Contractors and research stations map vineyard soil by walking the rows with a gamma-ray scanner, which takes weeks. They need an autonomous vineyard ATV robot: a four-wheeled quad that carries the scanner along the rows by itself and can be ridden between plots. A small firm will build it to order. Each customer brings other instruments, so the racks must take changing equipment.

Rows are grassed, and shoots hang into them. Most plots have no mains supply. People may step out anywhere, so the machine must stop by itself when power or a signal fails, and anyone beside it must be able to stop it (ISO 13850). It works in rain and dust from -5 to 40 °C.

The scanner is a 7 kg tube, 120 mm across and 644 mm long, with two M6 threads in each end. It must lie level across the row with a clear view of the ground.

| Need | Target |
|---|---|
| Volume | 40 a year |
| Width, wheels straight | at most 1,250 mm |
| Height | at most 1,500 mm |
| Turning circle over everything, forward only | at most 7.0 m |
| Ground clearance, unladen | at least 170 mm |
| Mass without rack load | at most 350 kg |
| Rack load, including equipment standing there | 30 kg front, 60 kg rear |
| Rider | 1,000 N |
| Speed | 1.5 m/s scanning, 2.5 m/s limit |
| Slope, racks full, no rider | 20 % |
| Stop from 2.5 m/s on the level after power loss | within 3 m |
| Work without a pause | 6 h, then ready again in 10 min |
| Scanner axis above ground | 700 to 1,000 mm |
| Instrument supply | 12 V |
| Cost without scanner | at most €20,000 |

## Design

## What the rows ask for

I expect 305 kg with the electronics aboard, so at most 395 kg with full racks, or 3,875 N. Grass and soft soil resist with about a tenth of that, 388 N. A 20 % slope adds 760 N. The rear wheels must therefore push with about 1,150 N. For bumps I take 3 g on frame and suspension.

## Six hours without mains

At 1.5 m/s the wheels need 388 × 1.5 = 0.58 kW. An electric drive with its electronics would draw about 1 kW, or 6 kWh a shift.

| Drive | Result |
|---|---|
| Lead batteries, 35 Wh/kg | 170 kg of battery; the vehicle passes 350 kg |
| Lithium, two packs to swap | 12 kWh at about €400/kWh = €4,800, a quarter of the cost aim |
| Petrol single with belt transmission | 53 kg, refilled from a can |

Petrol wins. The 300 × 260 × 170 mm tank with 4 mm walls holds about 11 litres. At an estimated 1.2 l/h that is 9 h.

## Steering without tearing the grass

Skid steering would scrub the sward at every headland and suits no rider. I steer the front wheels through a column, with a handlebar on top and a bought 12 V power steering unit in the middle. Its worm can be driven back, so a rider can take over.

At ±40° of column the front wheels reach about 36° inside and 26° outside. With a 1,250 mm wheelbase the turn centre lies some 2.15 m from the vehicle's middle. The scanner's mount sweeps the widest circle, about 6.3 m.

A rigid front beam would be cheaper than wishbones. But it lies at axle height, 300 mm, and needs 75 mm of bump travel, so the frame's underside would rise from 200 mm to about 395 mm and the rider with it. Two wishbones a side leave the frame low. Behind, a swingarm carries a solid axle: one spring, no differential and no jointed half shafts. That saves cost but scrubs in turns; what this does to the sward is to be tested. Dampers with 90 mm of stroke give about 150 mm of wheel travel at both ends.

## Where the scanner sees soil

On the rear rack, the final drive and tyres would stand between scanner and ground. I put it across the nose, 555 mm ahead of the front axle and 820 mm up, on an aluminium carrier bolted to the frame. It lies level, held by the M6 threads in its ends, and the carrier is open below it for 544 mm.

## Frame

Two side frames of 30 × 30 × 2 mm S355 tube stand 180 mm apart between centres, joined by cross members. The rear load bends the upper rails most at the rear stay. Rack and load, 72 kg at 3 g, act 275 mm behind it: 2,120 N × 0.275 m / 2 = 291 N m a rail. With a section modulus of 1,830 mm³ that is 159 MPa, against 355 MPa. Where the dampers push up on the frame the stress may be higher, so those places, and the fatigue of the welds at the stay, are to be worked out and tested. Bolts across the tubes pass through welded sleeves, so that tightening can't crush the walls.

## Axes: needed and given

| Axis | Needs | Has |
|---|---|---|
| Rear axle | 1,150 N × 0.3 m = 345 N m | 120 N m × 3.6 = 432 N m |
| Steering, standing on concrete | 53 N m | 50 N m rated, 65 N m peak |
| Brake actuator at 60 bar | 6 MPa × 284 mm² / 4 = 425 N, plus return spring and friction, to be measured | 445 N lasting, 600 N peak |
| Throttle | carburettor spring, about 0.3 N m, to be measured | 0.7 N m lasting |
| Parking brake on 20 % | 760 N × 0.3 m / 3.6 = 63 N m | 125 N m |

The steering figure comes from an estimated 1,750 N on the front tyres, a grip of 0.7 and a mean lever of 56 mm: 69 N m at the kingpins, times 31/40. At the 65 N m peak the steering stub's 16.8 mm groove sees 70 MPa.

If one wheel takes the whole 792 N m peak, the rear axle's 26 mm groove sees 16 × 792,000 / (π × 26³) = 229 MPa in shear. Mild steel would yield, so the axle is hardened and tempered 42CrMo4. Wheel load bends it too; fatigue at its grooves is still to be worked out.

## Stopping when something fails

The service brake's actuator pushes the pedal through a slotted fork, so a foot can always push further. A separate spring-applied brake on the pinion needs current to stay open, unless its hand release is latched. Forgotten there, the lever would let a stopped robot roll on, so the ignition's feed runs through a switch on the brake that only the resting lever holds closed. Latched, the lever stands 8 mm off the switch, and the engine can't run.

A safety relay holds two contactors in series. Any of four stop buttons, the radio stop or a heartbeat missing for 0.1 s drops both. Ignition and drives then die and the spring brake closes. It could give 125 × 3.6 / 0.3 = 1,500 N, but tyre grip limits it to some 1,050 N. From 2.5 m/s that takes 1.2 m, plus 0.75 m for 0.3 s of delay. Whether radar and camera notice someone stepping out in time has yet to be tested.

## Making forty a year

| Pieces | Material | Process |
|---|---|---|
| Frame tubes | S355 | sawn or bent, drilled in a jig, welded |
| Brackets and plates | mostly S235 | laser, brake |
| Wishbone legs, handlebar; racks | S355; mostly S235 | bent or sawn, most of them notched |
| Hubs, disc carriers | aluminium 7075-T6 | turned; splined bores broached |
| Rear axle, propeller shaft | 42CrMo4 | turned, hobbed |
| Brake discs | stainless 420 | laser, hardened, ground |
| Skid plate, scanner carrier | aluminium 5052-H32 | laser, brake |
| Wings, covers, mask, footwells, crate | HDPE | vacuum formed, drilled or routed |
| Fuel tank | HDPE | rotationally moulded |
| Pod, servo bracket, node cases | PA12 | sintered |

An €80,000 injection tool over 200 vehicles would add €400 to one wing, so the panels are vacuum formed. That asks for sloping walls, wide radii and one wall thickness. Hobbed splines need run-out grooves. Engine, final drive, dampers, calipers, steering unit and sensors are bought.

## Leads and hoses

The computer, safety relay and 40 Ah instrument battery stand in a drained crate on the rear rack, under a rain hood. Leads leave through three grommets in its floor, and most of those for the nose follow the right upper rail. Three like CAN nodes serve as master, steering node, and throttle and brake node. Their driver sockets are keyed apart from the bus sockets. Hoses run from the hand lever to the front calipers and from the pedal's cylinder to the rear one. Shoots would catch instrument leads that hang loose over the front rack. So these are tied along its tubes, the tablet's post and dock and the antenna's stalk, and the scanner's lead goes on down a runner and along the carrier. The ties aren't drawn.

## Building and reaching it

Weld and coat the frame; fit steering, engine, swingarm and front corners; then brakes, cooling, exhaust, tank and electrics; then bodywork, handlebar, racks and instruments; wheels last. The tank cover and column cowl part at the column, so each comes off past it. Two screws free the saddle, over a hatch for the starter battery.

## Check against the brief

| Target | Verdict |
|---|---|
| Volume | Served by the processes above |
| Width | Met: 1,126 mm over the rear tyres |
| Height | Met: 1,345 mm to the tilted whip aerial, 1,435 mm with it upright |
| Turning circle | 6.3 m by geometry; to be tested, as the solid axle pushes wide |
| Clearance | Met: 194 mm under the skid plate's screws |
| Mass | 305 kg estimated; to be weighed |
| Rack load | Rear overhang stays below yield at 3 g; its fatigue to be worked out, damper mounts and front rack to be tested |
| Rider | To be tested |
| Speed | Set by the controller; to be tested |
| Slope | Torque suffices; grip to be tested |
| Stop | About 1.9 m; to be tested |
| 6 h, 10 min | 9 h estimated; to be tested |
| Scanner height | Met: 820 mm |
| 12 V | Met for the scanner: 3 W / 12 V = 0.25 A on a 1 A fuse; other instruments' current to be added up |
| ISO 13850, weather | To be tested; the stop buttons need yellow backgrounds, which aren't in the model yet |
| Cost | Not costed, parts and labour to be priced; served by petrol drive, solid axle, formed panels and bought units |

Weak spots that stay open:
- The gear is chosen by hand, so the robot can't reverse out of trouble; that would take an actuator on the lever.
- Two-wheel drive needs a grip of about 0.5 on the slope, which wet clay may not give; if tests confirm that, tyres or drive must change.
- Steering at a standstill exceeds the unit's rating and uses its peak; it needs a stronger unit, or steering only while rolling.
- Crate and electronics take about 22 kg of the rear load and most of the crate's room; buyers must be asked whether the rest is enough.
- Leads lie on top of the front rack's rear cross bar and left runner, so equipment must stand clear of them there until they are rerouted below the tubes.

design.py (build123d, millimetres) builds the pieces and their assembly, and ends with product, the parts list, where each made piece names the folder of its shop programs. Its other words: bodies: what moves as one, the first standing still; joins: how the copies of a body hold; joints: a tree, each at 0 in the pose drawn; stops: copies that meet at the end of a range; loops: pins that close a linkage; couples: gears, screws, belts and cables; rolls: how it runs on the floor; springs: their two ends; cables: drawn only; order: each copy with the way it comes from, and how far; show: about six seconds of the product at work; along: threaded on before the wire is fixed; bends: pressed aside as the other moves; carries: the load of its use; yearly: how many are made in a year; spec: the ratings, loads, sizes and flows of such a product; drives: what moves each axis; tools: tool points with their payload; unit: two parts of one bought reducer or screw. Part 1 of 6:

FILE: design.py
"""Autonomous vineyard ATV: a utility quad with powered steering, throttle and brake, which carries a soil scanner."""

import functools
import itertools
import math

from build123d import *


SIDES = (1, -1)  # left, right; the nose points to -y, and the front axle lies at y = 0
X, Y, Z = Vector(1, 0, 0), Vector(0, 1, 0), Vector(0, 0, 1)
UP = (Align.CENTER, Align.CENTER, Align.MIN)

# ISO metric fasteners
PITCH = {3: 0.5, 4: 0.7, 5: 0.8, 6: 1, 8: 1.25, 10: 1.5, 12: 1.75, 16: 2, 20: 2.5}
CLEAR = {3: 3.4, 4: 4.5, 5: 5.5, 6: 6.6, 8: 9, 10: 11, 12: 13.5}
FLATS = {5: 8, 6: 10, 8: 13, 10: 16, 12: 18, 16: 24, 20: 30}
HEX_HEAD = {6: 4, 8: 5.3, 10: 6.4, 12: 7.5}
NUT_HIGH = {6: 5.2, 8: 6.8, 10: 8.4, 12: 10.8, 16: 14.8, 20: 18}
TRIPOD_D, TRIPOD, SURVEY_D, SURVEY = 25.4 / 4, 25.4 / 20, 25.4 * 5 / 8, 25.4 / 11  # diameter and pitch of 1/4-20 and 5/8-11
SHIM, CASTLE_NUT, SPLIT_PIN = 1, (19, 10, 15), 3.2  # shims are picked to 0.1; DIN 935 M12: flats, height to the slots, height; ISO 1234

# Involute splines: size, module, teeth. They have the full depth of the gear hob's basic rack, DIN 867
STEER_SPLINE, DRIVE_SPLINE, HUB_SPLINE, CARRIER_SPLINE = (20, 0.5, 36), (25, 0.8, 28), (30, 0.8, 34), (35, 0.8, 40)
SPLINE_ANGLE, SPLINE_PLAY, HOB_RUN_OUT, RELIEF_ROUND = 20, 0.03, 12, 2
STEER_YOKE, DRIVE_YOKE = (34, 16, 42), (44, 21, 60)  # diameter; where the hub starts and ends, from the joint's centre
PINCH_D, PINCH_BACK, PINCH_DEEP, PINCH_SEAT = 8, 12, 1.6, 11

# Wheels: 12 inch rims, four M10 studs on a 110 circle
AXLE_Z, WHEELBASE = 300, 1250
FRONT_X, REAR_X = 455, 440
FRONT_TYRE, REAR_TYRE = 190, 246
FRONT_RIM, REAR_RIM = 140, 190
BEAD_R, BEAD_GRIP, TREAD, TREAD_PITCHES = 152, 3.2, 12, 18
RIM_OFFSET, RIM_DISC, RIM_BORE, STUD_CIRCLE = 45, 4, 60, 110

# Bodywork. A net holds the control points of the left half of a panel's inner face, row by row from the front.
SKIN, PANEL_HOLE, RACK_HOLE, DRAIN_HOLE, TRIM_ROUND = 3, 8, 18, 16, 14
BONNET_Z, CREST_Z, DECK_Z, WING_FOOT_Z, COVER_FOOT_Z = 875, 897, 822, 600, 640
FRONT_SLOPE = ((215, CREST_Z), (400, WING_FOOT_Z))  # the front wing's back: y and z of its top and its foot
TAIL_SLOPE = ((1630, DECK_Z), (1740, 680))
FRONT_WING_NET = [
    [(85, -312, 755), (122, -312, 755), (150, -306, 755), (215, -300, 760), (290, -276, 780), (400, -224, 840), (452, -198, 856), (500, -186, 812), (538, -160, 752), (575, -140, 695)],
    [(85, -276, 812), (122, -276, 812), (150, -272, 800), (215, -265, 800), (290, -242, 822), (400, -192, 879), (452, -168, 899), (500, -154, 856), (538, -120, 798), (575, -100, 730)],
    [(85, -238, 875), (122, -238, 875), (150, -232, 820), (215, -225, 816), (290, -205, 830), (400, -165, 882), (452, -140, 899), (500, -120, 872), (538, -80, 826), (575, -65, 755)],
    [(85, -140, 875), (122, -140, 875), (150, -150, 846), (215, -160, 838), (290, -145, 844), (400, -110, 886), (452, -90, 897), (500, -75, 886), (538, -45, 846), (575, -35, 775)],
    [(85, -50, 875), (122, -50, 875), (150, -50, 875), (215, -50, 875), (290, -45, 885), (400, -40, 895), (452, -35, 897), (500, -30, 894), (538, -10, 860), (575, -5, 788)],
    *[[*((x, y, CREST_Z) for x in (85, 122, 150, 215, 290, 400, 452, 500)), (538, y + 8, 868), (575, y + 8, 795)] for y in (10, 130)],
    *[[*((x, y, z) for x in (85, 122, 150, 215, 290, 400, 452, 500)), (538, y - 14, z - 24), (575, y - 30, z - 88)]
      for y, z in [[a + (b - a) * k for a, b in zip(*FRONT_SLOPE)] for k in (0, 0.25, 0.7, 1.1)]],
]
FRONT_WING_TRIM = [(150, -284), (220, -274), (290, -248), (448, -174), (515, -160), (544, -80), (544, 430), (214, 430), (208, 330), (190, 200), (165, 100)]
REAR_WING_NET = [
    [*((x, y, z) for x in (120, 300, 420, edge)), (edge + 16, y + 10 * lean, z - 12), (edge + flare, y + 14 * lean, z - 20), (edge + flare + 52, y + 30 * lean, z - 105)]
    for y, z, lean, edge, flare in ((868, 570, 1, 474, 60), (950, 725, 1, 472, 58), (1005, DECK_Z, 0.6, 468, 50), (1110, DECK_Z, 0, 464, 44), (1300, DECK_Z, 0, 456, 38), (1590, DECK_Z, 0, 442, 30),
                                    *[(*(a + (b - a) * k for a, b in zip(*TAIL_SLOPE)), -k, 438, 28) for k in (0, 0.2, 1)])
]
REAR_WING_TRIM = [(200, 1044), (214, 920), (214, 850), (552, 850), (548, 990), (500, 1630), (440, 1720)]
COVER_Y, COVER_TOP_Z, COVER_SEAM = (105, 1040), 1004, 1
COWL_RIDGE, BONNET_VENT, BONNET_VENT_Y, RIVET_HOLE = (90, 7, 4), (170, 14), -176, 6  # a ridge's x, half width and height
COVER_SPARE = 0.22  # room for the cover's sheet, which thins least on top of its tool
TOWER_POST_X, TOWER_POST_Y, HATCH_Y, HATCH = 64, (200, 253), 835, (290, 136)
TANK_COVER_NET = [
    [(60, 84, 850), (98, 84, 850), (135, 88, 820), (165, 92, 760), (195, 92, 620)],
    [(62, 150, COVER_TOP_Z), (102, 150, COVER_TOP_Z), (152, 160, 985), (172, 160, 860), (205, 160, 620)],
    [(65, 200, COVER_TOP_Z), (108, 200, COVER_TOP_Z), (156, 215, 985), (176, 215, 860), (206, 215, 620)],
    [(65, 400, COVER_TOP_Z), (112, 400, COVER_TOP_Z), (164, 400, 975), (186, 400, 850), (206, 400, 620)],
    [(65, 545, 993), (109, 545, 993), (167, 530, 958), (189, 520, 835), (206, 520, 620)],
    [(65, 584, 950), (112, 584, 950), (170, 570, 922), (190, 562, 815), (206, 562, 620)],
    [(70, 598, 850), (120, 598, 850), (174, 594, 845), (192, 592, 782), (206, 592, 620)],
    *[[(75, y, DECK_Z), (124, y, DECK_Z), (176, y, DECK_Z), (193, y, 772), (206, y, 620)] for y in (622, 660, 980, 1080)],
]
SADDLE_Y, SADDLE_Z = 900, DECK_Z + SKIN + COVER_SPARE
SADDLE_NET = [
    [(0.3 * half, y, z), (0.75 * half, y, z - 6), (half, y, z - 35)]
    for y, half, z in ((-270, 100, 75), (-255, 118, 114), (-215, 122, 114), (-130, 132, 96), (0, 160, 88), (100, 167, 98), (150, 167, 98), (205, 155, 112), (235, 120, 65))
]
MASK_BACK, MASK_FOOT_Z, MASK_ROUND = 125, 650, 12
WHEEL_NOTCH = [(MASK_FOOT_Z + 45, MASK_BACK), (MASK_FOOT_Z, MASK_BACK + 85)]  # room for a steered tyre at full bump
LAMP_FACE, GRILLE_FACE = 232, 262  # ahead of the front axle
LAMP_X, LAMP_Z, LAMP_D, LAMP_HOLE = 390, 778, 130, 112
GRILLE_SLOTS = [(x, z) for x in (-62, 62) for z in (674, 702)]
GRILLE_SLOT = (108, 16)
MASK_SCREWS = [(x, z) for x in (-150, -45, 45, 150) for z in (745,)]
FOOT_X, FOOT_Y, FOOT_Z, FOOT_WIDE = 378, 640, 280, 330
FOOT_BOLTS = (-90, 90)
CRATE_Y, CRATE_TOP, CRATE_FOOT, CRATE_HIGH, CRATE_BAND = 1510, (530, 390), (450, 310), 322, 50

# Racks and what they carry
RACK_D, RACK_WALL, RACK_BEND, RACK_PLATE, NOTCH_BACK, RACK_VENT = 20, 1.5, 45, 4, 6, 4
FRONT_RACK_Z, RUNNER_X, RACK_BACK_Y = 936, 186, 290
SIDE_HOOP = [(RUNNER_X, -262), (420, -165), (462, RACK_BACK_Y), (RUNNER_X, RACK_BACK_Y)]
SIDE_SLAT_X, MIDDLE_SLAT_X, CROSS_BAR_Y = 318, 62, (-262, -195, 62)
RACK_FOOT_X, FRONT_BOW_Y, REAR_BOW_Y = 380, 80, (1250, 1570)
SLEEVE, SLEEVE_HOLE = {6: (10, 1.5), 8: (14, 2.5)}, {6: 10.2, 8: 14.2}  # crush sleeves by bolt size
REAR_RACK_Z, REAR_RAIL_Z, REAR_RACK_Y, REAR_RACK_X = 877, 940, (1195, 1735), (488, 462)
REAR_RUNNER_X, REAR_KICK_Y = (-290, -100, 100, 290), 1675
CRATE_BOLTS = [(x, y) for x in (-200, 200) for y in (-120, 120)]
RACK_TOP, CRATE_Z = (z + RACK_D / 2 + RACK_PLATE for z in (FRONT_RACK_Z, REAR_RACK_Z))
INDICATOR, INDICATOR_WIDE = Vector(285, -180, 891), 72
TABLET_POST, DOME_POST = Vector(214, 20, RACK_TOP), Vector(-214, 200, RACK_TOP)
TABLET, TABLET_Z, TABLET_LEAN, VESA = (296, 182, 34), 1100, 20, 75
POST_HIGH, POST_SOCKET, POST_SCREWS, KNOB_Z, DIMPLE_D = 112, 70, [(0, -18), (0, 18)], 92, 5.8
ANTENNA_X, ANTENNA_Z, ADAPTER_LONG, STALK_D, STALK_BEND, STALK_THREAD = 412, 1256, 64, 12, 24, 22
GROUND_PLATE = (104, 2)
DOME, DOME_D = Vector(-266, 170, 1056), 128
SCANNER_Y, SCANNER_Z, SCANNER_D, CLAMP_X, CLAMP_D, CLAMP_WIDE, CLAMP_POCKET = -555, 820, 120, 300, 138, 30, 22
CLAMP_FOOT, CLAMP_BOLTS, SCANNER_SCREWS, CLAMP_GROOVE = 72, (-46, 46), (-42, 42), (12, 6, 3)
CLAMP_BORE, CLAMP_HOLE, CLAMP_THREAD = SCANNER_D + 0.3, 40, 20
CARRIER_Y, CARRIER_SHEET, CARRIER_Z, CARRIER_BOLT_Z = -465, 5, (395, 742), (450, 650)

# Frame of square tube
TUBE, TUBE_WALL, TUBE_BEND, BOW, BOW_WALL, BOW_BEND, BEARER = 30, 2, 90, 25, 2.5, 75, 20
HALF = TUBE / 2
RAIL_X, LOW_Z, MID_Z, TOP_Z = 90, 215, 385, 745
INNER_X, OUTER_X, RAIL_TOP = RAIL_X - HALF, RAIL_X + HALF, TOP_Z + HALF
FRONT_POST_Y, MIDDLE_POST_Y, PIVOT_Y, TAIL_Y = -170, 230, 770, 1620
BUMPER_Y, BUMPER_Z, BUMPER_HALF, RUNNER_BOLT_X = -320, 705, 240, 220
NOSE_SHEET = 6
NOSE_Y = SKIN + NOSE_SHEET - GRILLE_FACE
STAY_Z, STAY_ANGLE = 470, 30
FOOT_BAR_Y, FOOT_BAR_LONG, OUTRIGGER_LONG = (FOOT_Y - 80, FOOT_Y + 80), 415, 85
BONNET_POST_Y, DECK_POST_Y, POST_D = -105, (700, 1000, 1160), 16
POST_Y, MEMBER_HOLES, SKID_SHEET, PAN_SHEET = (FRONT_POST_Y, MIDDLE_POST_Y, PIVOT_Y), (-45, 45), 3, 5
RADIATOR_BOLT_Z, BOSS_HOLE, OUTRIGGER_WALL = (425, 695), 24, 3
PIVOT_LONG, CLEVIS_PLAY, CLEVIS_SHEET, CLEVIS_RISE, CLEVIS_HOLE = 33, 0.5, 3, 20, 10.3
CLEVIS_GAP = PIVOT_LONG + CLEVIS_PLAY  # bare inside; the bolt draws the ears onto the sleeve
CLEVIS_WIDE = CLEVIS_GAP + 2 * CLEVIS_SHEET

# Front suspension: two wishbones a side, the lower one first
CASTER, KINGPIN_LEAN = 5, 10
ARM_X, ARM_Y, ARM_Z, BALL_X, DAMPER_STROKE = OUTER_X + CLEVIS_RISE, (110, 91), (LOW_Z, MID_Z), 400, 45
LEG_D, LEG_WALL, LEG_BEND, LEG_ANGLE = 22, 3, 50, 32
BLOCK_TIP, BLOCK_SEAT, BLOCK_THICK, BLOCK_HOLE = 33, (75, 17), 28, 32  # from the ball's centre
EYE_D, EYE_BORE, EYE_LONG = 25, 16, 30.2
BALL_JOINT, ROD_END = dict(ball=24, shank=16, reach=58), dict(ball=22, shank=12, reach=56)
TAPER_D, TAPER_TIP, TAPER_LONG, TAPER_RISE, STUD_THREAD = 16, 14.4, 16, 20, 12  # ball studs with a taper of 1:10
SEAT_D, SEAT_COLLAR, SEAT_HOLE = 28, 7, 22
ROD_END_NECK, TIE_ROD_D, RIB_SHEET, RIB_Y, KNUCKLE_BEND = 36, 20, 6, 30, 15
KNUCKLE_SHEET, KNUCKLE_WIDE, KNUCKLE_FACE, KNUCKLE_ARM = 8, 72, 35, (-28, 104)
HUB_BACK, HUB_BEARINGS, DISC_FACE, HUB_FACE = 38, (46, 87), 51, FRONT_X + RIM_OFFSET - BALL_X  # outward from the kingpin
DISC_D, DISC_THICK, DISC_BORE, DISC_CIRCLE, DISC_SEAT = 180, 4, 56, 76, 96
DISC_SHOULDER, DISC_HOLE = 10, 10.5  # the hub's pilot centres a disc; its shoulder screws have room, and clamp it
CALIPER_BOLTS = [(100, -25), (100, 25)]  # from the wheel's axis
DAMPER_LONG, DAMPER_FOOT_X, SPRING_FITTED, SPRING_SEAT = 320, 270, 200, 60
SPRING_PLATE, FOOT_NECK, FOOT_SOCKET, BUMP_RUBBER = 84, 12, 18, 34
REAR_LIFT = 20  # unladen, the rear damper stands so far beyond mid stroke
FRONT_SPRING = dict(wire=9, outer=72, active_coils=12, free_length=252, fitted_length=SPRING_FITTED)
REAR_SPRING = dict(wire=12.5, outer=SPRING_PLATE, active_coils=8.5, free_length=250, fitted_length=SPRING_FITTED + REAR_LIFT)

# Steering; heights are measured up the column
COLUMN_FOOT, RAKE, LOCK = (0, 50, 300), 15, 40
FOOT_BEARING_S, STEER_ARM_S, UNIT_S, ENCODER_S, TOWER_S, COLUMN_TOP_S = -80, -44, 124, 200, 620, 765
STEER_ARM, STEER_ARM_SHEET, STEER_JOINT_S = (22, 40, 50), 8, (74, 258)
UNIT_BOLTS, UNIT_BRACKET_Y = [(x, y) for x in (-36, 36) for y in (-32, 32)], (28, 66)
COLUMN_D, STUB_D = 25, 26
WORM_X, WORM_S, WORM_RATIO = 52, 150, 18
BEARING_PLATE, BEARING_CAP_BOLTS, ENCODER_SCREWS = 8, [(-31, 0), (31, 0)], [(-27, 0), (27, 0)]

# Handlebar of 22.2 mm tube
BAR_D, BAR_WALL, BAR_BEND, BAR_SWEEP, BAR_RISE = 22.2, 2, 45, 12, 138
BAR_X, GRIP_X, SWITCH_X, LEVER_X = (75, 180, 412), 292, 268, 220
BAR_PLATE, BAR_CLAMP, BAR_CLAMP_X, BAR_BOLTS, POD_SCREWS = 8, (58, 18, 26), 36, (-20, 20), (-25, 25)
CAMERA_STALK, CAMERA_STALK_D, CAMERA_FOOT_D, LEVER_PIVOT, LEVER_PULL = 152, 11, 20, Vector(-8, -50, -18.2), 12
CAMERA_LENSES, POD_RIM = (-37, 3), -22
POD_SLOT_X, POD_SLOT_Y, POD_SLOT, POD_SLOT_ROUND = 130, 18, (90, 70, 196), 12
POD_SILL = 30  # the back wall ends in a blunt edge under each of the handlebar's slots

# Swingarm and final drive
SWING_X, SWING_TUBE, SWING_WALL, SWING_EYE, SWING_BOSS_X = 135, 50, 2.5, (34, 23, 44), 111.1
BRIDGE_Y, BRIDGE, DRIVE_PLATE_Y, DRIVE_PLATE, DRIVE_FLANGE, FINAL_RATIO = 1040, (30, 40, 4), 1150, 12, 10, 3.6
AXLE_TUBE_D, AXLE_TUBE_BORE, AXLE_TUBE_X, AXLE_BEARING_X, AXLE_SEAT, ANCHOR_SHEET, SENSOR_R = 72, 52, (105, 268), 236, 62, 8, 62
AXLE_FLOAT, INNER_SEAL, CIRCLIP_GROOVE = 2, (40, 56, 8), (65, 2.15)  # DIN 472; the right bearing locates the axle, the left one floats
CARRIER_X, CARRIER_TEETH_X, REAR_DISC_X, REAR_HUB_X, AXLE_END = (250, 330), 285, 279, 375, 478
AXLE_D, DRIVE_KEY, KEY_DEEP = 40, (12, 8, 100), 5  # DIN 6885
DRIVE_BOLTS = [(i * 66, k * 34) for i in SIDES for k in SIDES]
PARK_D, PARK_LONG, PARK_CIRCLE = 190, 72.5, 170  # spring-applied brake, size 16
RELEASE_Z, RELEASE_PIN, RELEASE_LONG, RELEASE_PULL = 20, 36, 200, 10
PROPELLER_D, SHAFT_D, PINION_END_Y, PLUNGE, COUPLING = 28, 25, 1022, 6, (40, 76)
PINION_BEARINGS = 42, 82, 18  # diameter, start and length of the pair, drawn as a collar

# Engine and its services
FLOOR_SHEET, MOUNT_HIGH, ENGINE_MOUNTS = 4, 20, [(x, y) for x in (-60, 60) for y in (350, 650)]
HEAD_STAY, STAY_SHEET = Vector(-OUTER_X, 380, 630), 8
GEAR_LEVER, GEAR_THROW, GEAR_VANE = Vector(-95, 570, 440), 30, 20  # forward as drawn, neutral half way, reverse
THROTTLE, THROTTLE_SCREWS, SERVO_Z = Vector(0, 475, 610), [(-32, 0), (32, 0)], 52.6
THROTTLE_OPEN, THROTTLE_DECK, HORN_Z, HORN_SCREWS = 80, 26, 16.6, [(-15.5, 0), (15.5, 0)]
SERVO_HOLES = [(x, y) for x in (-5, 5) for y in (-14.65, 34.85)]  # standard servo ears
EXHAUST_PORT, EXHAUST_X, EXHAUST_D, EXHAUST_WALL, EXHAUST_BEND = Vector(52, 365, 610), 170, 32, 1.5, 64
SHIELD_Y, SHIELD_HEAD_X, SHIELD_POST_Y, SHIELD_GAP, SHIELD_SHEET = (325, 440, 1160), 72, (480, 1060), 9, 1
SLIP_D, SLIP_LONG, SLIP_GAP, HANGER_SHEET = 38, 25, 15, 4
EXHAUST_BOLTS, SILENCER_Y, SILENCER_BOLTS = [(-31, 0), (31, 0)], 1180, [(1340, 690), (1460, 690)]
TANK, TANK_Y, TANK_SHEET, TANK_WALL, STRAP_X = (300, 260, 170), 420, 5, 4, 168
FILLER_Y, FILLER_D, FILLER_HIGH, FILLER_HOLE, FILLER_PITCH = 430, 48, 266, 30, 3
FUEL_TAP, TAP_D, TAP_LONG, TAP_HOLE, TAP_PITCH, TAP_SPOUT = (-50, 80), 30, 24, 10, 2, 30
NECK_LIP, NECK_THREAD, FUEL_SEAL, FUEL_SEAL_SQUEEZED = 5, 19, 2, 1.6
COVER_HOLE, COVER_HOLE_Y = 50, (239, FILLER_Y)
STARTER_BATTERY, BATTERY_Y, BATTERY_Z, HOLD_DOWN, ROD_GAP = (87, 150, 130), 866, 540, 3, 3.5
BATTERY_STOP, POLE_D, POLE_HIGH, CAP_HIGH = 8, 14, 10, 8

# Brake pedal on the right
PEDAL, PEDAL_SHEET, PEDAL_ARM, PEDAL_TAIL, BRAKE_STROKE = Vector(-160, 660, 380), 8, 200, 50, 100
MASTER_LONG, PEDAL_PLATE, FORK_WIDE, FORK_DEEP, FORK_NECK, FORK_SLOT = 190, 10, 22, 20, 50, 50
MASTER_BORE, CELL_LONG, MASTER_PORTS = 19, 42, [(0, -28, z) for z in (30, 54, 80)]  # hose, pressure sensor, stop lamp switch

# Electrics
STOP_HOLE, STOP_TRAVEL, TRUNK_HOLE, TRUNK_HOLES = 22.3, 4.5, 25, [(x, -120) for x in (-130, -165, -62)]
BOARD, BOARD_HOLES, BOARD_Z = (56, 76, 1.6), [(x, y) for x in (-23.5, 23.5) for y in (-33.5, 33.5)], 10
GASKET, GASKET_SQUEEZED, SOCKET_D, SOCKET_HIGH, SOCKET_TAIL, PLUG_HIGH = 2, 1.4, 16, 10, 9, 32  # M12 sockets and plugs, IEC 61076-2-101
NODE, NODE_SCREWS = (68, 100, 34), [(x, y) for x in (-28, 28) for y in (-44, 44)]
NODE_PORTS = [*((x, y) for x in (-14, 14) for y in (-26, 26)), (0, 0)]  # bus out, bus in, driver, servo, sensor
DRIVER_PORT = NODE_PORTS[2]  # B-coded in the lid and six ways wide on the board, so that no bus lead fits it
BOARD_PLUGS = [*((x, y) for x in (-10, 10) for y in (-26, 26)), (0, 33.5)]
EAR_Y, EAR_THICK, UNIT_LONG, LID_THICK = 58, 4, 100, 2.5
FRONT_TRAY_Y, FRONT_TRAY_SHEET, FRONT_NODES_X, DRIVERS_X = -15, 5, (42, -42), (150, -150)
CRATE_TRAY_SHEET, AUX_BATTERY, AUX_X = 8, (197, 165, 170), -120
CRATE_UNITS = {
    "node": (4, -72), "computer": (96, -72), "relay": (173, -72),
    "fuses": (-2, 72), "contactor 1": (45, 72), "contactor 2": (80, 72), "drives": (129, 72), "radio": (177, 72)}
UNIT_SIZES = {  # width, height, fins, sockets in a row
    "computer": (110, 60, 7, 4), "radio": (32, 60, 0, 1), "relay": (40, 70, 0, 3), "contactor": (32, 60, 0, 2), "fuses": (56, 60, 0, 4),
    "drives": (60, 60, 0, 4), "vehicle": (100, 40, 0, 5), "driver": (70, 30, 7, 2)}
HOOD, HOOD_SHEET, HOOD_POST, HOOD_SWITCH, HOOD_AERIAL, AERIAL_D = (460, 320), 2, (12, 230), (80, 52), (118, -30), 12
CRATE_DRAINS = [(x, 0) for x in (-205, -20, 205)]
VEHICLE_BOX, BOX_SHEET, HORN = Vector(-OUTER_X, 860, 665), 5, Vector(0, TAIL_Y + 38, TOP_Z - HALF - RACK_PLATE)
TAIL_LAMP_X, TAIL_LAMP_Y, TAIL_LAMP_WIDE = (195, -195, 0), REAR_RACK_Y[1] - 38, 130  # indicators, tail and stop lamp
AERIAL, LINE_PLUG, SMALL_PLUG = (206, 0, 182), Vector(206, -39, 1010), Vector(186, -130, 962)

STUDS = [(STUD_CIRCLE / 2 * x, STUD_CIRCLE / 2 * y) for x, y in ((1, 0), (0, 1), (-1, 0), (0, -1))]
DISC_SCREWS = [(place.position.X, place.position.Y) for place in PolarLocations(DISC_CIRCLE / 2, 6)]


# Shared features


def at(point, z_dir=Z, x_dir=None):
    """The place at a point, with its z along z_dir."""
    z_dir = Vector(z_dir).normalized()
    x_dir = Vector(x_dir) if x_dir is not None else Y if abs(z_dir.X) > 0.9 else X
    return Location(Plane(Vector(point), x_dir - z_dir * x_dir.dot(z_dir), z_dir))


def polar(radius, degrees):
    return radius * math.cos(math.radians(degrees)), radius * math.sin(math.radians(degrees))


def both(half):
    """An outline from its half at +x."""
    return [*half, *((-x, *rest) for x, *rest in half[::-1])]


def side(point, s):
    return Vector(s * point.X, point.Y, point.Z)


def boss(points, along, d, length, mode=Mode.ADD):
    """Cylinders that start at the points."""
    with Locations(*[at(p, along) for p in points]):
        Cylinder(d / 2, length, align=UP, mode=mode)


def bore(points, along, d, depth):
    boss(points, along, d, depth, Mode.SUBTRACT)


def block(centre, size, radius=0, mode=Mode.ADD):
    with BuildPart() as part:
        with Locations(centre):
            Box(*size)
        if radius:
            fillet(part.edges(), radius)
    add(part.part, mode=mode)


def prism(outline, height, radius=0, plane=Plane.XY, mode=Mode.ADD):
    """An outline with rounded corners, extruded from a plane."""
    with BuildSketch(plane) as sketch:
        Polygon(*outline, align=None)
        if radius:
            fillet(sketch.vertices(), radius)
    extrude(sketch.sketch, height, dir=plane.z_dir, mode=mode)


def oblong(x0, x1, y0, y1):
    return [(x0, y0), (x1, y0), (x1, y1), (x0, y1)]


def turned(profile, mode=Mode.ADD):
    """A profile of (diameter, z), revolved about z."""
    with BuildSketch(Plane.XZ) as sketch:
        Polygon(*[(d / 2, z) for d, z in profile], align=None)
    revolve(sketch.sketch, Axis.Z, mode=mode)


def sleeve(outer, inner, length, edge=0.5):
    """The profile of a sleeve with chamfered ends."""
    outside = [(outer - 2 * edge, 0), (outer, edge), (outer, length - edge), (outer - 2 * edge, length)]
    return [*outside, (inner + 2 * edge, length), (inner, length - edge), (inner, edge), (inner + 2 * edge, 0)]


def tip_d(size):
    """The diameter over a shaft's splines."""
    return size[0] - 0.2


def spline_shift(size):
    """The profile shift, in modules."""
    _, module, teeth = size
    return (tip_d(size) / module - teeth - 2) / 2


def spline(size, hub=False):
    """The outline of the teeth; each involute flank is two facets"""
    d, module, teeth = size
    pitch, tip, angle = module * teeth / 2, tip_d(size) / 2, math.radians(SPLINE_ANGLE)
    half = (module * (math.pi / 4 + spline_shift(size) * math.tan(angle)) + SPLINE_PLAY * hub) / pitch + math.tan(angle) - angle
    flank = []
    for radius in (tip - 2 * module, tip - module, d / 2) if hub else (tip - 2.25 * module, tip - module, tip + 0.05):
        lean = math.acos(pitch * math.cos(angle) / radius)
        flank.append((math.degrees(math.tan(lean) - lean - half), radius))
    return [polar(radius, turn + 360 * (k + 0.5) / teeth) for k in range(teeth) for turn, radius in both(flank)]


def cut_teeth(size, start, end):
    with BuildSketch(Plane.XY.offset(start)) as gaps:
        Circle(size[0] / 2 + 1)
        Polygon(*spline(size), align=None, mode=Mode.SUBTRACT)
    extrude(gaps.sketch, end - start, mode=Mode.SUBTRACT)


def splined_bore(size, start, end):
    prism(spline(size, hub=True), end - start, 0, Plane.XY.offset(start), Mode.SUBTRACT)


def cut_groove(d, start, end):
    turned([(d, start), (d + 12, start), (d + 12, end), (d, end)], Mode.SUBTRACT)


def pinch_groove(size, z):
    """A yoke's pinch bolt lies in it, so that the shaft can't pull out."""
    return size[0] - 2 * PINCH_DEEP, z - PINCH_D / 2 - 0.5, z + PINCH_D / 2 + 0.5


def reliefs(blank, teeth):
    """The round-cornered groove that the hob runs out in, at the inner end of each run of teeth: diameter, start and end."""
    middle = blank.bounding_box().center().Z
    return [(tip_d(size) - 4.5 * size[1] - 0.2, *((start - HOB_RUN_OUT, start + RELIEF_ROUND) if start > middle else (end - RELIEF_ROUND, end + HOB_RUN_OUT)))
            for size, start, end in teeth]


def splined(blank, teeth, grooves=(), hobbed=True):
    with BuildPart() as part:
        add(blank)
        for groove in grooves:
            cut_groove(*groove)
        for d, start, end in reliefs(blank, teeth) if hobbed else ():
            with BuildSketch(Plane.XZ):
                with Locations((d / 2 + 5, (start + end) / 2)):
                    RectangleRounded(10, end - start, RELIEF_ROUND)
            revolve(axis=Axis.Z, mode=Mode.SUBTRACT)
        for run in teeth:
            cut_teeth(*run)
    return part.part


def folded(line, thickness, y0, y1, radius=None):
    """Sheet from y0 to y1, bent along a middle line of (x, z); the inner radius is one thickness unless given."""
    points = [Vector(p) for p in line]
    lefts = [Z.cross(b - a).normalized() for a, b in zip(points, points[1:])]
    mitres = [(m + n) * thickness / 2 / (1 + m.dot(n)) for m, n in zip(lefts[:1] + lefts, lefts + lefts[-1:])]
    faces = {s: [p + m * s for p, m in zip(points, mitres)] for s in SIDES}
    with BuildSketch(Plane.XZ.offset(-y0)) as section:
        Polygon(*faces[1], *faces[-1][::-1], align=None)
        for s in SIDES:
            for corner, m, n in zip(faces[s][1:], lefts, lefts[1:]):
                outside = s * m.cross(n).Z < 0
                fillet(section.vertices().sort_by_distance(corner)[0], (radius or thickness) + thickness * outside)
    extrude(section.sketch, y1 - y0, dir=Y)


def bent(points, radius, size, wall=0, square=False):
    """Rod, round tube or square tube along corner points that lie in one plane."""
    a, b, c = (Vector(p) for p in points[:3])
    with BuildLine() as path:
        FilletPolyline(*points, radius=radius)
    with BuildSketch(Plane(a, (b - a).cross(c - b), b - a)) as section:
        for across, mode in [(size, Mode.ADD)] + [(size - 2 * wall, Mode.SUBTRACT)] * bool(wall):
            RectangleRounded(across, across, 2 * wall - (size - across) / 2, mode=mode) if square else Circle(across / 2, mode=mode)
    sweep(section.sketch, path.wire())


def shortened(points, start, end):
    """A tube's path, cut back at its ends so that notches leave blunt tips."""
    p = [Vector(q) for q in points]
    return [p[0] + (p[1] - p[0]).normalized() * start, *p[1:-1], p[-1] + (p[-2] - p[-1]).normalized() * end]


def notch(point, along, d=RACK_D):
    """The fish mouth where a tube meets another."""
    bore([Vector(point) - Vector(along).normalized() * 1.5 * d], along, d, 3 * d)


def hulls(bodies, radius):
    """Faceted bodies round sets of corner points, with all edges rounded."""
    with BuildPart() as part:
        for corners in bodies:
            core = ConvexPolyhedron(corners, mode=Mode.PRIVATE).solid()
            add(core.offset_3d([], radius, kind=Kind.ARC))
    return part.part


def whole_net(half, base, draft):
    """A net, mirrored and led down to the level base all round."""
    def foot(p, dx, dy):
        return Vector(p.X + dx * draft * (p.Z - base), p.Y + dy * draft * (p.Z - base), base)

    def skirted(row, dy):
        return [foot(row[0], -1, dy), *(foot(p, 0, dy) if dy else p for p in row), foot(row[-1], 1, dy)]

    rows = [[Vector(-x, y, z) for x, y, z in row[::-1]] + [Vector(p) for p in row] for row in half]
    return [skirted(rows[0], -1), *(skirted(row, 0) for row in rows), skirted(rows[-1], 1)]


def ridged(half, rows, x, wide, high):
    """A net with a ridge between its first two columns, along its first rows."""
    def ridge(k, a, b):
        out = X.cross(Vector(half[k + 1][0]) - a).normalized() * high if k < rows else Vector()
        return [tuple(a + (b - a) * (x + step * wide - a.X) / (b.X - a.X) + out * (not step)) for step in (-1, 0, 1)]

    return [[row[0], *ridge(k, Vector(row[0]), Vector(row[1])), *row[1:]] for k, row in enumerate(half)]


def grown(net, wall):
    """The net of the face that lies one wall further out."""
    normals = {(i, j): (net[i + 1][j + 1] - net[i][j]).cross(net[i + 1][j] - net[i][j + 1]).normalized()
               for i in range(len(net) - 1) for j in range(len(net[0]) - 1)}

    def shift(i, j):
        near = [normals[k] for k in ((i, j), (i - 1, j), (i, j - 1), (i - 1, j - 1)) if k in normals]
        mean = sum(near, Vector()) / len(near)
        mean = mean if len(near) == 4 else Vector(mean.X, mean.Y, 0)
        return mean * wall / mean.dot(mean)

    return [[p + shift(i, j) for j, p in enumerate(row)] for i, row in enumerate(net)]


def patches(net):
    """The smooth face of a net, as quadratic patches, and its rim."""
    def divided(row):
        return [row[0], *(q for a, b in zip(row[1:-2], row[2:-1]) for q in (a, (a + b) / 2)), *row[-2:]]

    grid = [divided(column) for column in zip(*map(divided, net))]
    faces = [Face.make_bezier_surface([row[j:j + 3] for row in grid[i:i + 3]])
             for i in range(0, len(grid) - 1, 2) for j in range(0, len(grid[0]) - 1, 2)]
    return faces, Wire([e for f in faces for e in f.edges() if abs((e @ 0.5).Z - net[0][0].Z) < 1e-6])


def panel(net):
    """A formed sheet over a net."""
    (inner, inner_rim), (outer, outer_rim) = patches(net), patches(grown(net, SKIN))
    return Solid(Shell([*inner, *outer, Face(outer_rim, [inner_rim])])).fix()


def on_slope(slope, x, share):
    """The place on the outside of a wing's slope that faces backward."""
    (y0, z0), (y1, z1) = slope
    return at((x, y0 + (y1 - y0) * share, z0 + (z1 - z0) * share), (0, z0 - z1, y1 - y0)) * Pos(0, 0, SKIN)


def on_net(net, row, column, along, across):
    """The place on the outside of a panel, in one of its patches."""
    face = patches(grown(net, SKIN))[0][column * (len(net) - 2) + row]
    normal = face.normal_at(across, along)
    return at(face.position_at(across, along), normal * math.copysign(1, normal.Z))


# Bodywork

FRONT_WING_FORM = whole_net(FRONT_WING_NET, 460, 0.7)
REAR_WING_FORM = whole_net(REAR_WING_NET, 445, 0.5)
TANK_COVER_FORM = whole_net(ridged(TANK_COVER_NET, 2, *COWL_RIDGE), 595, 0.15)
FRONT_STOPS = [on_slope(FRONT_SLOPE, s * 400, 0.4) for s in SIDES]
REAR_STOPS = [on_slope(TAIL_SLOPE, s * 380, 0.48) for s in SIDES]
# Rivets along the rear wing's flares, which are formed in one with it
RIVET_ROW = [on_net(REAR_WING_FORM, row, 11, along, 0.9) for row, along in ((0, 0.9), (1, 0.85), (3, 0.3), (4, 0.3), (5, 0.1))]
FLARE_RIVETS = [at(side(place.position, s), side(place.z_axis.direction, s)) for place in RIVET_ROW for s in SIDES]


def make_front_wing():
    with BuildPart() as part:
        add(panel(FRONT_WING_FORM))
        prism(both(FRONT_WING_TRIM), 400, TRIM_ROUND, Plane.XY.offset(WING_FOOT_Z), Mode.INTERSECT)
        bore([(s * RAIL_X, BONNET_POST_Y, BONNET_Z - 1) for s in SIDES], Z, PANEL_HOLE, 5)
        bore([(s * RACK_FOOT_X, FRONT_BOW_Y, CREST_Z - 1) for s in SIDES], Z, RACK_HOLE, 5)
        with BuildSketch(Plane.XY.offset(BONNET_Z - 1)):
            with Locations((0, BONNET_VENT_Y)):
                SlotOverall(*BONNET_VENT)
        extrude(amount=5, mode=Mode.SUBTRACT)
        with Locations(*FRONT_STOPS):
            Cylinder(STOP_HOLE / 2, 10, mode=Mode.SUBTRACT)
    return part.part


def make_rear_wing():
    with BuildPart() as part:
        add(panel(REAR_WING_FORM))
        prism(both(REAR_WING_TRIM), 400, TRIM_ROUND, Plane.XY.offset(WING_FOOT_Z), Mode.INTERSECT)
        bore([(s * RAIL_X, DECK_POST_Y[-1], DECK_Z - 1) for s in SIDES], Z, PANEL_HOLE, 5)
        bore([(s * RACK_FOOT_X, y, DECK_Z - 1) for s in SIDES for y in REAR_BOW_Y], Z, RACK_HOLE, 5)
        bore([(x, CRATE_Y + y, DECK_Z - 1) for x, y in TRUNK_HOLES], Z, TRUNK_HOLE, 5)
        with Locations(*REAR_STOPS):
            Cylinder(STOP_HOLE / 2, 10, mode=Mode.SUBTRACT)
        with Locations(*FLARE_RIVETS):
            Cylinder(RIVET_HOLE / 2, 10, mode=Mode.SUBTRACT)
    return part.part


def cover_between(front, back):  # cowl and cover part at the column, so that each comes off past it
    add(panel(TANK_COVER_FORM))
    prism(oblong(-300, 300, front, back), 400, 0, Plane.XY.offset(COVER_FOOT_Z), Mode.INTERSECT)
    bore([(0, y, 950) for y in COVER_HOLE_Y], Z, COVER_HOLE, 80)
    bore([(s * TOWER_POST_X, y, 950) for s in SIDES for y in TOWER_POST_Y], Z, PANEL_HOLE, 80)


def make_column_cowl():
    with BuildPart() as part:
        cover_between(COVER_Y[0], COVER_HOLE_Y[0] - COVER_SEAM / 2)
    return part.part


def make_tank_cover():
    with BuildPart() as part:
        cover_between(COVER_HOLE_Y[0] + COVER_SEAM / 2, COVER_Y[1])
        with BuildSketch(Plane.XY.offset(DECK_Z - 1)):  # hatch under the saddle, for the battery
            with Locations((0, HATCH_Y)):
                SlotOverall(*HATCH, rotation=90)
        extrude(amount=5, mode=Mode.SUBTRACT)
        bore([(s * RAIL_X, y, DECK_Z - 1) for s in SIDES for y in DECK_POST_Y[:2]], Z, PANEL_HOLE, 5)
    return part.part


def mask_form(wall=0):
    """Lamp surrounds and grille, lying face up: y is the height, z the distance ahead of the front axle."""
    lamp, grille = LAMP_FACE - MASK_ROUND, GRILLE_FACE - MASK_ROUND
    surround = [(275, 715, lamp), (275, 782, lamp), (375, 842, lamp), (428, 842, lamp), (460, 792, lamp), (450, 728, lamp), (408, 702, lamp),
                (418, 648, 208), (290, 648, 208), (445, 866, 150), (496, 812, 150), (484, 732, 150),
                (445, 872, 80), (506, 818, 80), (494, 726, 80), (430, 636, 80), (255, 636, 80), (255, 804, 80)]
    nose = both([(172, 764, grille), (172, 600, grille), (215, 596, 200), (300, 690, 200), (300, 768, 200), (310, 775, 80), (310, 684, 80), (222, 588, 80)])
    rib = [(467, 772, lamp + 3), (412, 642, 212), (474, 780, 190), (414, 636, 190), (410, 740, 190)]  # down from the lamp's outer side
    sill = [(312, 668, 217), (408, 668, 217), (312, 660, 190), (408, 660, 190), (360, 700, 190)]
    left = [surround, rib, sill]
    return hulls([nose, *left, *([(-x, y, z) for x, y, z in body] for body in left)], MASK_ROUND - wall)


def make_front_mask():
    with BuildPart() as part:
        add(mask_form())
        prism(oblong(-600, 600, MASK_FOOT_Z, 950), 200, 0, Plane.XY.offset(MASK_BACK), Mode.INTERSECT)
        add(mask_form(SKIN), mode=Mode.SUBTRACT)
        prism([(MASK_FOOT_Z, MASK_BACK), *WHEEL_NOTCH], 1200, 0, Plane.YZ.offset(-600), Mode.SUBTRACT)
        bore([(s * LAMP_X, LAMP_Z, LAMP_FACE) for s in SIDES], -Z, LAMP_HOLE, 5)
        bore([(x, z, GRILLE_FACE) for x, z in MASK_SCREWS], -Z, PANEL_HOLE, 5)
        with BuildSketch(Plane.XY.offset(GRILLE_FACE)):
            with Locations(*GRILLE_SLOTS):
                SlotOverall(*GRILLE_SLOT)
        extrude(amount=-5, mode=Mode.SUBTRACT)
    return part.part


def footwell_form(wall=0):
    half = FOOT_WIDE / 2
    corners = [(x, s * y, z) for s in SIDES for x, y, z in ((half - 32, 160, 25), (half + 30, 176, 85), (half + 45, 236, 335))]
    return hulls([both(corners)], 25 - wall)


def make_footwell():
    with BuildPart() as part:
        add(footwell_form())
        Box(FOOT_WIDE, 600, WING_FOOT_Z - FOOT_Z - 2, align=UP, mode=Mode.INTERSECT)
        add(footwell_form(SKIN), mode=Mode.SUBTRACT)
        bore([(x, 0, 0) for x in FOOT_BOLTS], Z, CLEAR[8], 5)
        bore([(x, y, 0) for x in (-100, -50, 0, 50, 100) for y in (-130, 130)], Z, DRAIN_HOLE, 5)  # drains
    return part.part


def make_foot_peg():
    with BuildPart() as part:
        folded([(-20, 26), (-20, 1.5), (20, 1.5), (20, 26)], 3, -115, 115)
        bore([(-25, y, 26) for y in range(-100, 101, 20)], X, 10, 50)
        bore([(0, y, 0) for y in FOOT_BOLTS], Z, CLEAR[8], 3)
    return part.part


def make_saddle():
    faces, rim = patches(whole_net(SADDLE_NET, 0, 0.06))
    with BuildPart() as part:
        add(Solid(Shell([*faces, Face(rim)])).fix())
    return part.part


def make_saddle_pan():
    with BuildPart() as part:
        prism(both([(104, -235), (155, 0), (160, 150), (110, 280)]), PAN_SHEET, 15)
        bore([(s * RAIL_X, y - SADDLE_Y, 0) for s in SIDES for y in DECK_POST_Y[:2]], Z, 19, PAN_SHEET)
        bore([(s * RAIL_X, DECK_POST_Y[-1] - SADDLE_Y, 0) for s in SIDES], Z, PANEL_HOLE, PAN_SHEET)
    return part.part


def make_pod():
    """The cover over the handlebar clamps; its origin is the middle of the bar."""
    corners = both([(78, -98, -14), (72, -88, -45), (118, -40, -45), (124, -42, 20), (104, -28, 58), (62, -48, 76), (58, 20, 84), (100, 45, 50), (105, 55, -45)])
    shape = [corners, both([(58, -95, -2), (46, -57, 66), (50, -50, 0), (40, -30, 55)])]  # with a raised panel in front
    _, deep, high = POD_SLOT
    with BuildPart() as part:
        add(hulls(shape, 14))
        split(bisect_by=Plane.XY.offset(POD_RIM))
        add(hulls(shape, 14 - 2.5), mode=Mode.SUBTRACT)
        with Locations(Rot(-RAKE, 0, 0)):
            boss([(0, y, -BAR_CLAMP[1]) for y in POD_SCREWS], Z, CAMERA_FOOT_D + 5, 130)
        add(hulls(shape, 14), mode=Mode.INTERSECT)
        with Locations(Rot(-RAKE, 0, 0)):
            bore([(0, POD_SCREWS[0], -BAR_CLAMP[1]), (0, POD_SCREWS[1], 6 - BAR_CLAMP[1])], Z, CAMERA_FOOT_D + 0.6, 130)
            bore([(0, POD_SCREWS[1], -BAR_CLAMP[1])], Z, CLEAR[6], 6)
            for s in SIDES:
                block((s * POD_SLOT_X, POD_SLOT_Y, 0), POD_SLOT, POD_SLOT_ROUND, Mode.SUBTRACT)
                block((s * POD_SLOT_X, POD_SLOT_Y + deep / 2, POD_SILL + high / 2), POD_SLOT, POD_SLOT_ROUND, Mode.SUBTRACT)
    return part.part


def crate_form(wall=0):
    def ring(size, z):
        return [(sx * (size[0] / 2 - 16), sy * (size[1] / 2 - 16), z) for sx in SIDES for sy in SIDES]

    wide, deep = CRATE_TOP
    tub = ring(CRATE_FOOT, 16) + ring((wide - 34, deep - 34), CRATE_HIGH)
    band = ring((wide - 5, deep - 5), CRATE_HIGH - CRATE_BAND + 16) + ring((wide + 3, deep + 3), CRATE_HIGH + 20)
    return hulls([tub, band], 16 - wall)


def make_crate():
    with BuildPart() as part:
        add(crate_form())
        split(bisect_by=Plane.XY.offset(CRATE_HIGH), keep=Keep.BOTTOM)
        add(crate_form(SKIN), mode=Mode.SUBTRACT)
        bore(CRATE_BOLTS, Z, PANEL_HOLE, 5)
        bore(TRUNK_HOLES, Z, TRUNK_HOLE, 5)
        bore(CRATE_DRAINS, Z, DRAIN_HOLE, 5)
    return part.part


# Wheels; z points outward


def tyre(width, rim):
    half, bead, toe, crown = width / 2, rim / 2, BEAD_R - BEAD_GRIP, AXLE_Z - TREAD
    with BuildPart() as lugs:
        with BuildSketch(Plane.YZ.offset(crown - 45)):
            for s in SIDES:
                for along, across, length, turn in ((0, 0.17, 44, 8), (50, 0.5, 48, 12), (6, 0.85, 50, 0)):
                    with Locations((along - 20 + 25 * s, s * across * half)):
                        Rectangle(length, 0.2 * half, rotation=s * turn)
        extrude(amount=60)
        with BuildSketch(Plane.XZ):
            with BuildLine():
                ThreePointArc((crown - 20, -half), (AXLE_Z, 0), (crown - 20, half))
                Polyline((crown - 20, half), (crown - 45, half - 6), (crown - 45, 6 - half), (crown - 20, -half))
            make_face()
        revolve(axis=Axis.Z, mode=Mode.INTERSECT)
    with BuildPart() as part:
        for wall, mode in ((0, Mode.ADD), (7, Mode.SUBTRACT)):
            with BuildSketch(Plane.XZ):
                with BuildLine():
                    for s in SIDES:
                        heel, shoulder = (BEAD_R + 15, s * (bead - wall)), (crown - 27 - 0.6 * wall, s * (half - 9 - wall))
                        Line((toe - wall, heel[1]), heel)
                        ThreePointArc(heel, (225, s * (half - wall)), shoulder)
                    ThreePointArc(shoulder, (crown - wall, 0), (shoulder[0], -shoulder[1]))
                    Line((toe - wall, bead - wall), (toe - wall, wall - bead))
                make_face()
            revolve(axis=Axis.Z, mode=mode)
        add([lug.rotate(Axis.Z, 360 * k / TREAD_PITCHES, transform=True) for k in range(TREAD_PITCHES) for lug in lugs.solids()])
    return part.part


def rim(width, offset):
    half, seat = width / 2, 2 * BEAD_R
    outside = [(seat + 28, half + 3), (seat + 28, half), (seat, half), (seat, half - 18), (seat - 24, half - 28)]
    inside = [(seat - 29, half - 27), (seat - 5, half - 17), (seat - 5, half + 3)]
    with BuildPart() as part:
        turned([*outside, *((d, -z) for d, z in outside[::-1]), *((d, -z) for d, z in inside[::-1]), *inside])
        turned([(RIM_BORE, offset), (150, offset), (190, offset + 12), (seat - 27, offset - 10),
                (seat - 27, offset - 10 + RIM_DISC), (190, offset + 12 + RIM_DISC), (150, offset + RIM_DISC), (RIM_BORE, offset + RIM_DISC)])
        boss([(*polar(BEAD_R - 7, 22.5), half - 23)], (*polar(-1, 22.5), 0.5), 9, 32)  # valve
        bore([(x, y, offset) for x, y in STUDS], Z, CLEAR[10], RIM_DISC)
        bore([(*polar(113, 45 * k), offset - 15) for k in range(8)], Z, 30, 40)
    return part.part


def make_front_tyre():
    return tyre(FRONT_TYRE, FRONT_RIM)


def make_rear_tyre():
    return tyre(REAR_TYRE, REAR_RIM)


def make_front_rim():
    return rim(FRONT_RIM, RIM_OFFSET)


def make_rear_rim():
    return rim(REAR_RIM, 0)


# Frame


def box_tube(x0, x1, high=TUBE, wide=TUBE, wall=TUBE_WALL):
    with BuildSketch(Plane.YZ.offset(x0)) as section:
        RectangleRounded(wide, high, 2 * wall)
        RectangleRounded(wide - 2 * wall, high - 2 * wall, wall, mode=Mode.SUBTRACT)
    extrude(section.sketch, x1 - x0)


FLOOR_Z = LOW_Z + HALF
POST_LONG = TOP_Z - LOW_Z - TUBE
LOWER_RAIL = [(0, PIVOT_Y + HALF, LOW_Z), (0, BUMPER_Y, LOW_Z), (0, BUMPER_Y, BUMPER_Z - HALF)]
STAY_LONG = (TOP_Z - HALF - STAY_Z) / math.sin(math.radians(STAY_ANGLE))
COLUMN = Pos(COLUMN_FOOT) * Rot(-RAKE, 0, 0)
COLUMN_WAY = COLUMN.z_axis.direction


def make_lower_rail():
    with BuildPart() as part:
        bent(LOWER_RAIL, TUBE_BEND, TUBE, TUBE_WALL, square=True)
        bore([(-HALF, BUMPER_Y, z) for z in CARRIER_BOLT_Z], X, SLEEVE_HOLE[8], TUBE)
    return part.part


def make_upper_rail():
    with BuildPart() as part:
        box_tube(0, TAIL_Y + HALF - NOSE_Y)
    return part.part


def make_mid_rail():
    with BuildPart() as part:
        box_tube(FRONT_POST_Y + HALF, MIDDLE_POST_Y - HALF)
        bore([(y, -HALF, 0) for y in UNIT_BRACKET_Y], Y, SLEEVE_HOLE[8], TUBE)
    return part.part


def make_front_post():
    with BuildPart() as part:
        box_tube(0, POST_LONG)
        bore([(z - FLOOR_Z, 0, -HALF) for z in RADIATOR_BOLT_Z], Z, SLEEVE_HOLE[6], TUBE)
    return part.part


def make_middle_post():
    with BuildPart() as part:
        box_tube(0, POST_LONG)
        bore([(40, 0, -HALF)], Z, CLEAR[6], TUBE)  # vent
    return part.part


def make_rear_post():
    with BuildPart() as part:
        box_tube(0, POST_LONG)
        bore([(AXLE_Z - FLOOR_Z, -HALF, 0)], Y, BOSS_HOLE, TUBE)
    return part.part


def make_cross_member():
    with BuildPart() as part:
        box_tube(-INNER_X, INNER_X)
        bore([(x, 0, -HALF) for x in MEMBER_HOLES], Z, SLEEVE_HOLE[6], TUBE)
    return part.part


def make_rear_stay():
    start, end = (HALF * math.tan(math.radians(a)) for a in (STAY_ANGLE, STAY_ANGLE - 90))
    with BuildPart() as part:
        box_tube(-TUBE, STAY_LONG + TUBE)
        prism([(-start, -HALF), (STAY_LONG - end, -HALF), (STAY_LONG + end, HALF), (start, HALF)], TUBE, 0, Plane.XY.offset(-HALF), Mode.INTERSECT)
        bore([(50, 0, -HALF)], Z, CLEAR[6], TUBE)  # vent
    return part.part


def make_bumper_bar():
    with BuildPart() as part:
        box_tube(-BUMPER_HALF, BUMPER_HALF)
        bore([(s * RUNNER_BOLT_X, 0, -HALF) for s in SIDES], Z, SLEEVE_HOLE[8], TUBE)
    return part.part


def make_footrest_bar():
    with BuildPart() as part:
        box_tube(0, FOOT_BAR_LONG)
    return part.part


def make_outrigger():
    with BuildPart() as part:
        box_tube(0, OUTRIGGER_LONG, wall=OUTRIGGER_WALL)
    return part.part


def make_footrest():
    half, drop = FOOT_BAR_Y[1] - FOOT_Y, FLOOR_Z - FOOT_Z
    with BuildPart() as part:
        folded([(-half, drop), (-half, -2), (half, -2), (half, drop)], 4, -130, 130)
        bore([(0, y, 0) for y in FOOT_BOLTS], -Z, CLEAR[8], 4)
        bore([(x, y, 0) for x in (-36, 36) for y in (-55, 0, 55)], -Z, 36, 4)
    return part.part


def make_floor_plate():
    with BuildPart() as part:
        prism(oblong(-RAIL_X - 5, RAIL_X + 5, MIDDLE_POST_Y + 50, PIVOT_Y - 50), FLOOR_SHEET, 10)
        bore(ENGINE_MOUNTS, Z, CLEAR[8], FLOOR_SHEET)
        bore([(x, y) for x in (-34, 34) for y in range(410, 591, 60)], Z, 44, FLOOR_SHEET)
    return part.part


def make_skid_plate():
    with BuildPart() as part:
        folded([(PIVOT_Y + 25, -SKID_SHEET / 2), (BUMPER_Y + 50, -SKID_SHEET / 2), (BUMPER_Y - 40, 61)], SKID_SHEET, -OUTER_X, OUTER_X, 4)
        bore([(y, x, 0) for y in POST_Y for x in MEMBER_HOLES], -Z, CLEAR[6], SKID_SHEET)
        bore([(y, 0, 0) for y in range(-100, 701, 200)], -Z, 25, SKID_SHEET)  # drains
    return part.part


def make_nose_plate():
    with BuildPart() as part:
        prism(oblong(-165, 165, TOP_Z - 20, TOP_Z + 19), NOSE_SHEET, 5)
        bore(MASK_SCREWS, Z, 6, NOSE_SHEET)
    return part.part

def make_clevis():
    leg = (CLEVIS_GAP + CLEVIS_SHEET) / 2
    with BuildPart() as part:
        folded([(-leg, 40), (-leg, CLEVIS_SHEET / 2), (leg, CLEVIS_SHEET / 2), (leg, 40)], CLEVIS_SHEET, -HALF, HALF)
        prism(oblong(-HALF, HALF, -20, CLEVIS_RISE + 14), 60, 12, Plane.YZ.offset(-30), Mode.INTERSECT)
        bore([(-30, 0, CLEVIS_RISE)], X, CLEVIS_HOLE, 60)
    return part.part


def make_pivot_boss():
    head, tail = SWING_BOSS_X - OUTER_X, -TUBE - 3
    with BuildPart() as part:
        turned([(12, tail), (BOSS_HOLE - 1.2, tail), (BOSS_HOLE - 0.2, tail + 0.5), (BOSS_HOLE - 0.2, 0), (30, 0), (30, head - 0.5), (29, head), (12, head)])
    return part.part


def bow_path(top):
    return both([(125, 0, RAIL_TOP + BOW / 2), (310, 0, top - BOW / 2), (RACK_FOOT_X + 35, 0, top - BOW / 2)][::-1])


def wing_bow(top):
    with BuildPart() as part:
        bent(bow_path(top), BOW_BEND, BOW, BOW_WALL, square=True)
        bore([(s * RACK_FOOT_X, 0, top) for s in SIDES], -Z, SLEEVE_HOLE[8], BOW)
    return part.part


def make_front_bow():
    return wing_bow(CREST_Z)


def make_rear_bow():
    return wing_bow(DECK_Z)


def crush_sleeve(bolt, length):
    """It carries a bolt's preload across a box tube, and past a wing that lies on it."""
    d, wall = SLEEVE[bolt]
    with BuildPart() as part:
        Cylinder(d / 2, length, align=UP)
        bore([(0, 0)], Z, d - 2 * wall, length)
    return part.part


def make_crush_sleeve():
    return crush_sleeve(8, TUBE)


def make_small_sleeve():
    return crush_sleeve(6, TUBE)


def make_bearer_sleeve():
    return crush_sleeve(8, BEARER + 2)


def body_post(top):
    with BuildPart() as part:
        Cylinder(POST_D / 2, top - RAIL_TOP, align=UP)
        bore([(0, 0, top - RAIL_TOP)], -Z, 6, 20)
    return part.part


def make_bonnet_post():
    return body_post(BONNET_Z)


def make_deck_post():
    return body_post(DECK_Z)


def battery_rods(size):
    return [(s * (size[0] / 2 + ROD_GAP), 0) for s in SIDES]


def make_battery_tray():
    with BuildPart() as part:
        folded(both([(INNER_X - 1.5, 40), (INNER_X - 1.5, -1.5)]), 3, PIVOT_Y - 10 - BATTERY_Y, 86)
        bore(battery_rods(STARTER_BATTERY), -Z, CLEAR[6], 3)
    return part.part


def make_battery_stop():
    """It lies round one end of the battery's foot."""
    x, y = (size / 2 + 0.5 for size in STARTER_BATTERY[:2])
    with BuildPart() as part:
        prism(both([(x, y), (x, y - 35), (x + 12, y - 35), (x + 12, y + BATTERY_STOP)]), BATTERY_STOP, 1)
    return part.part


def make_head_stay():
    """With a fifth buffer it takes the engine's torque at the cylinder head."""
    with BuildPart() as part:
        prism(both([(22, -22), (50, TOP_Z + 5 - HEAD_STAY.Z)]), STAY_SHEET, 8)
        bore([(0, 0)], Z, CLEAR[8], STAY_SHEET)
    return part.part


def make_tank_plate():
    with BuildPart() as part:
        prism(oblong(-180, 180, -30, 30), TANK_SHEET, 8)
        bore([(s * STRAP_X, 0) for s in SIDES], Z, 5, TANK_SHEET)
    return part.part
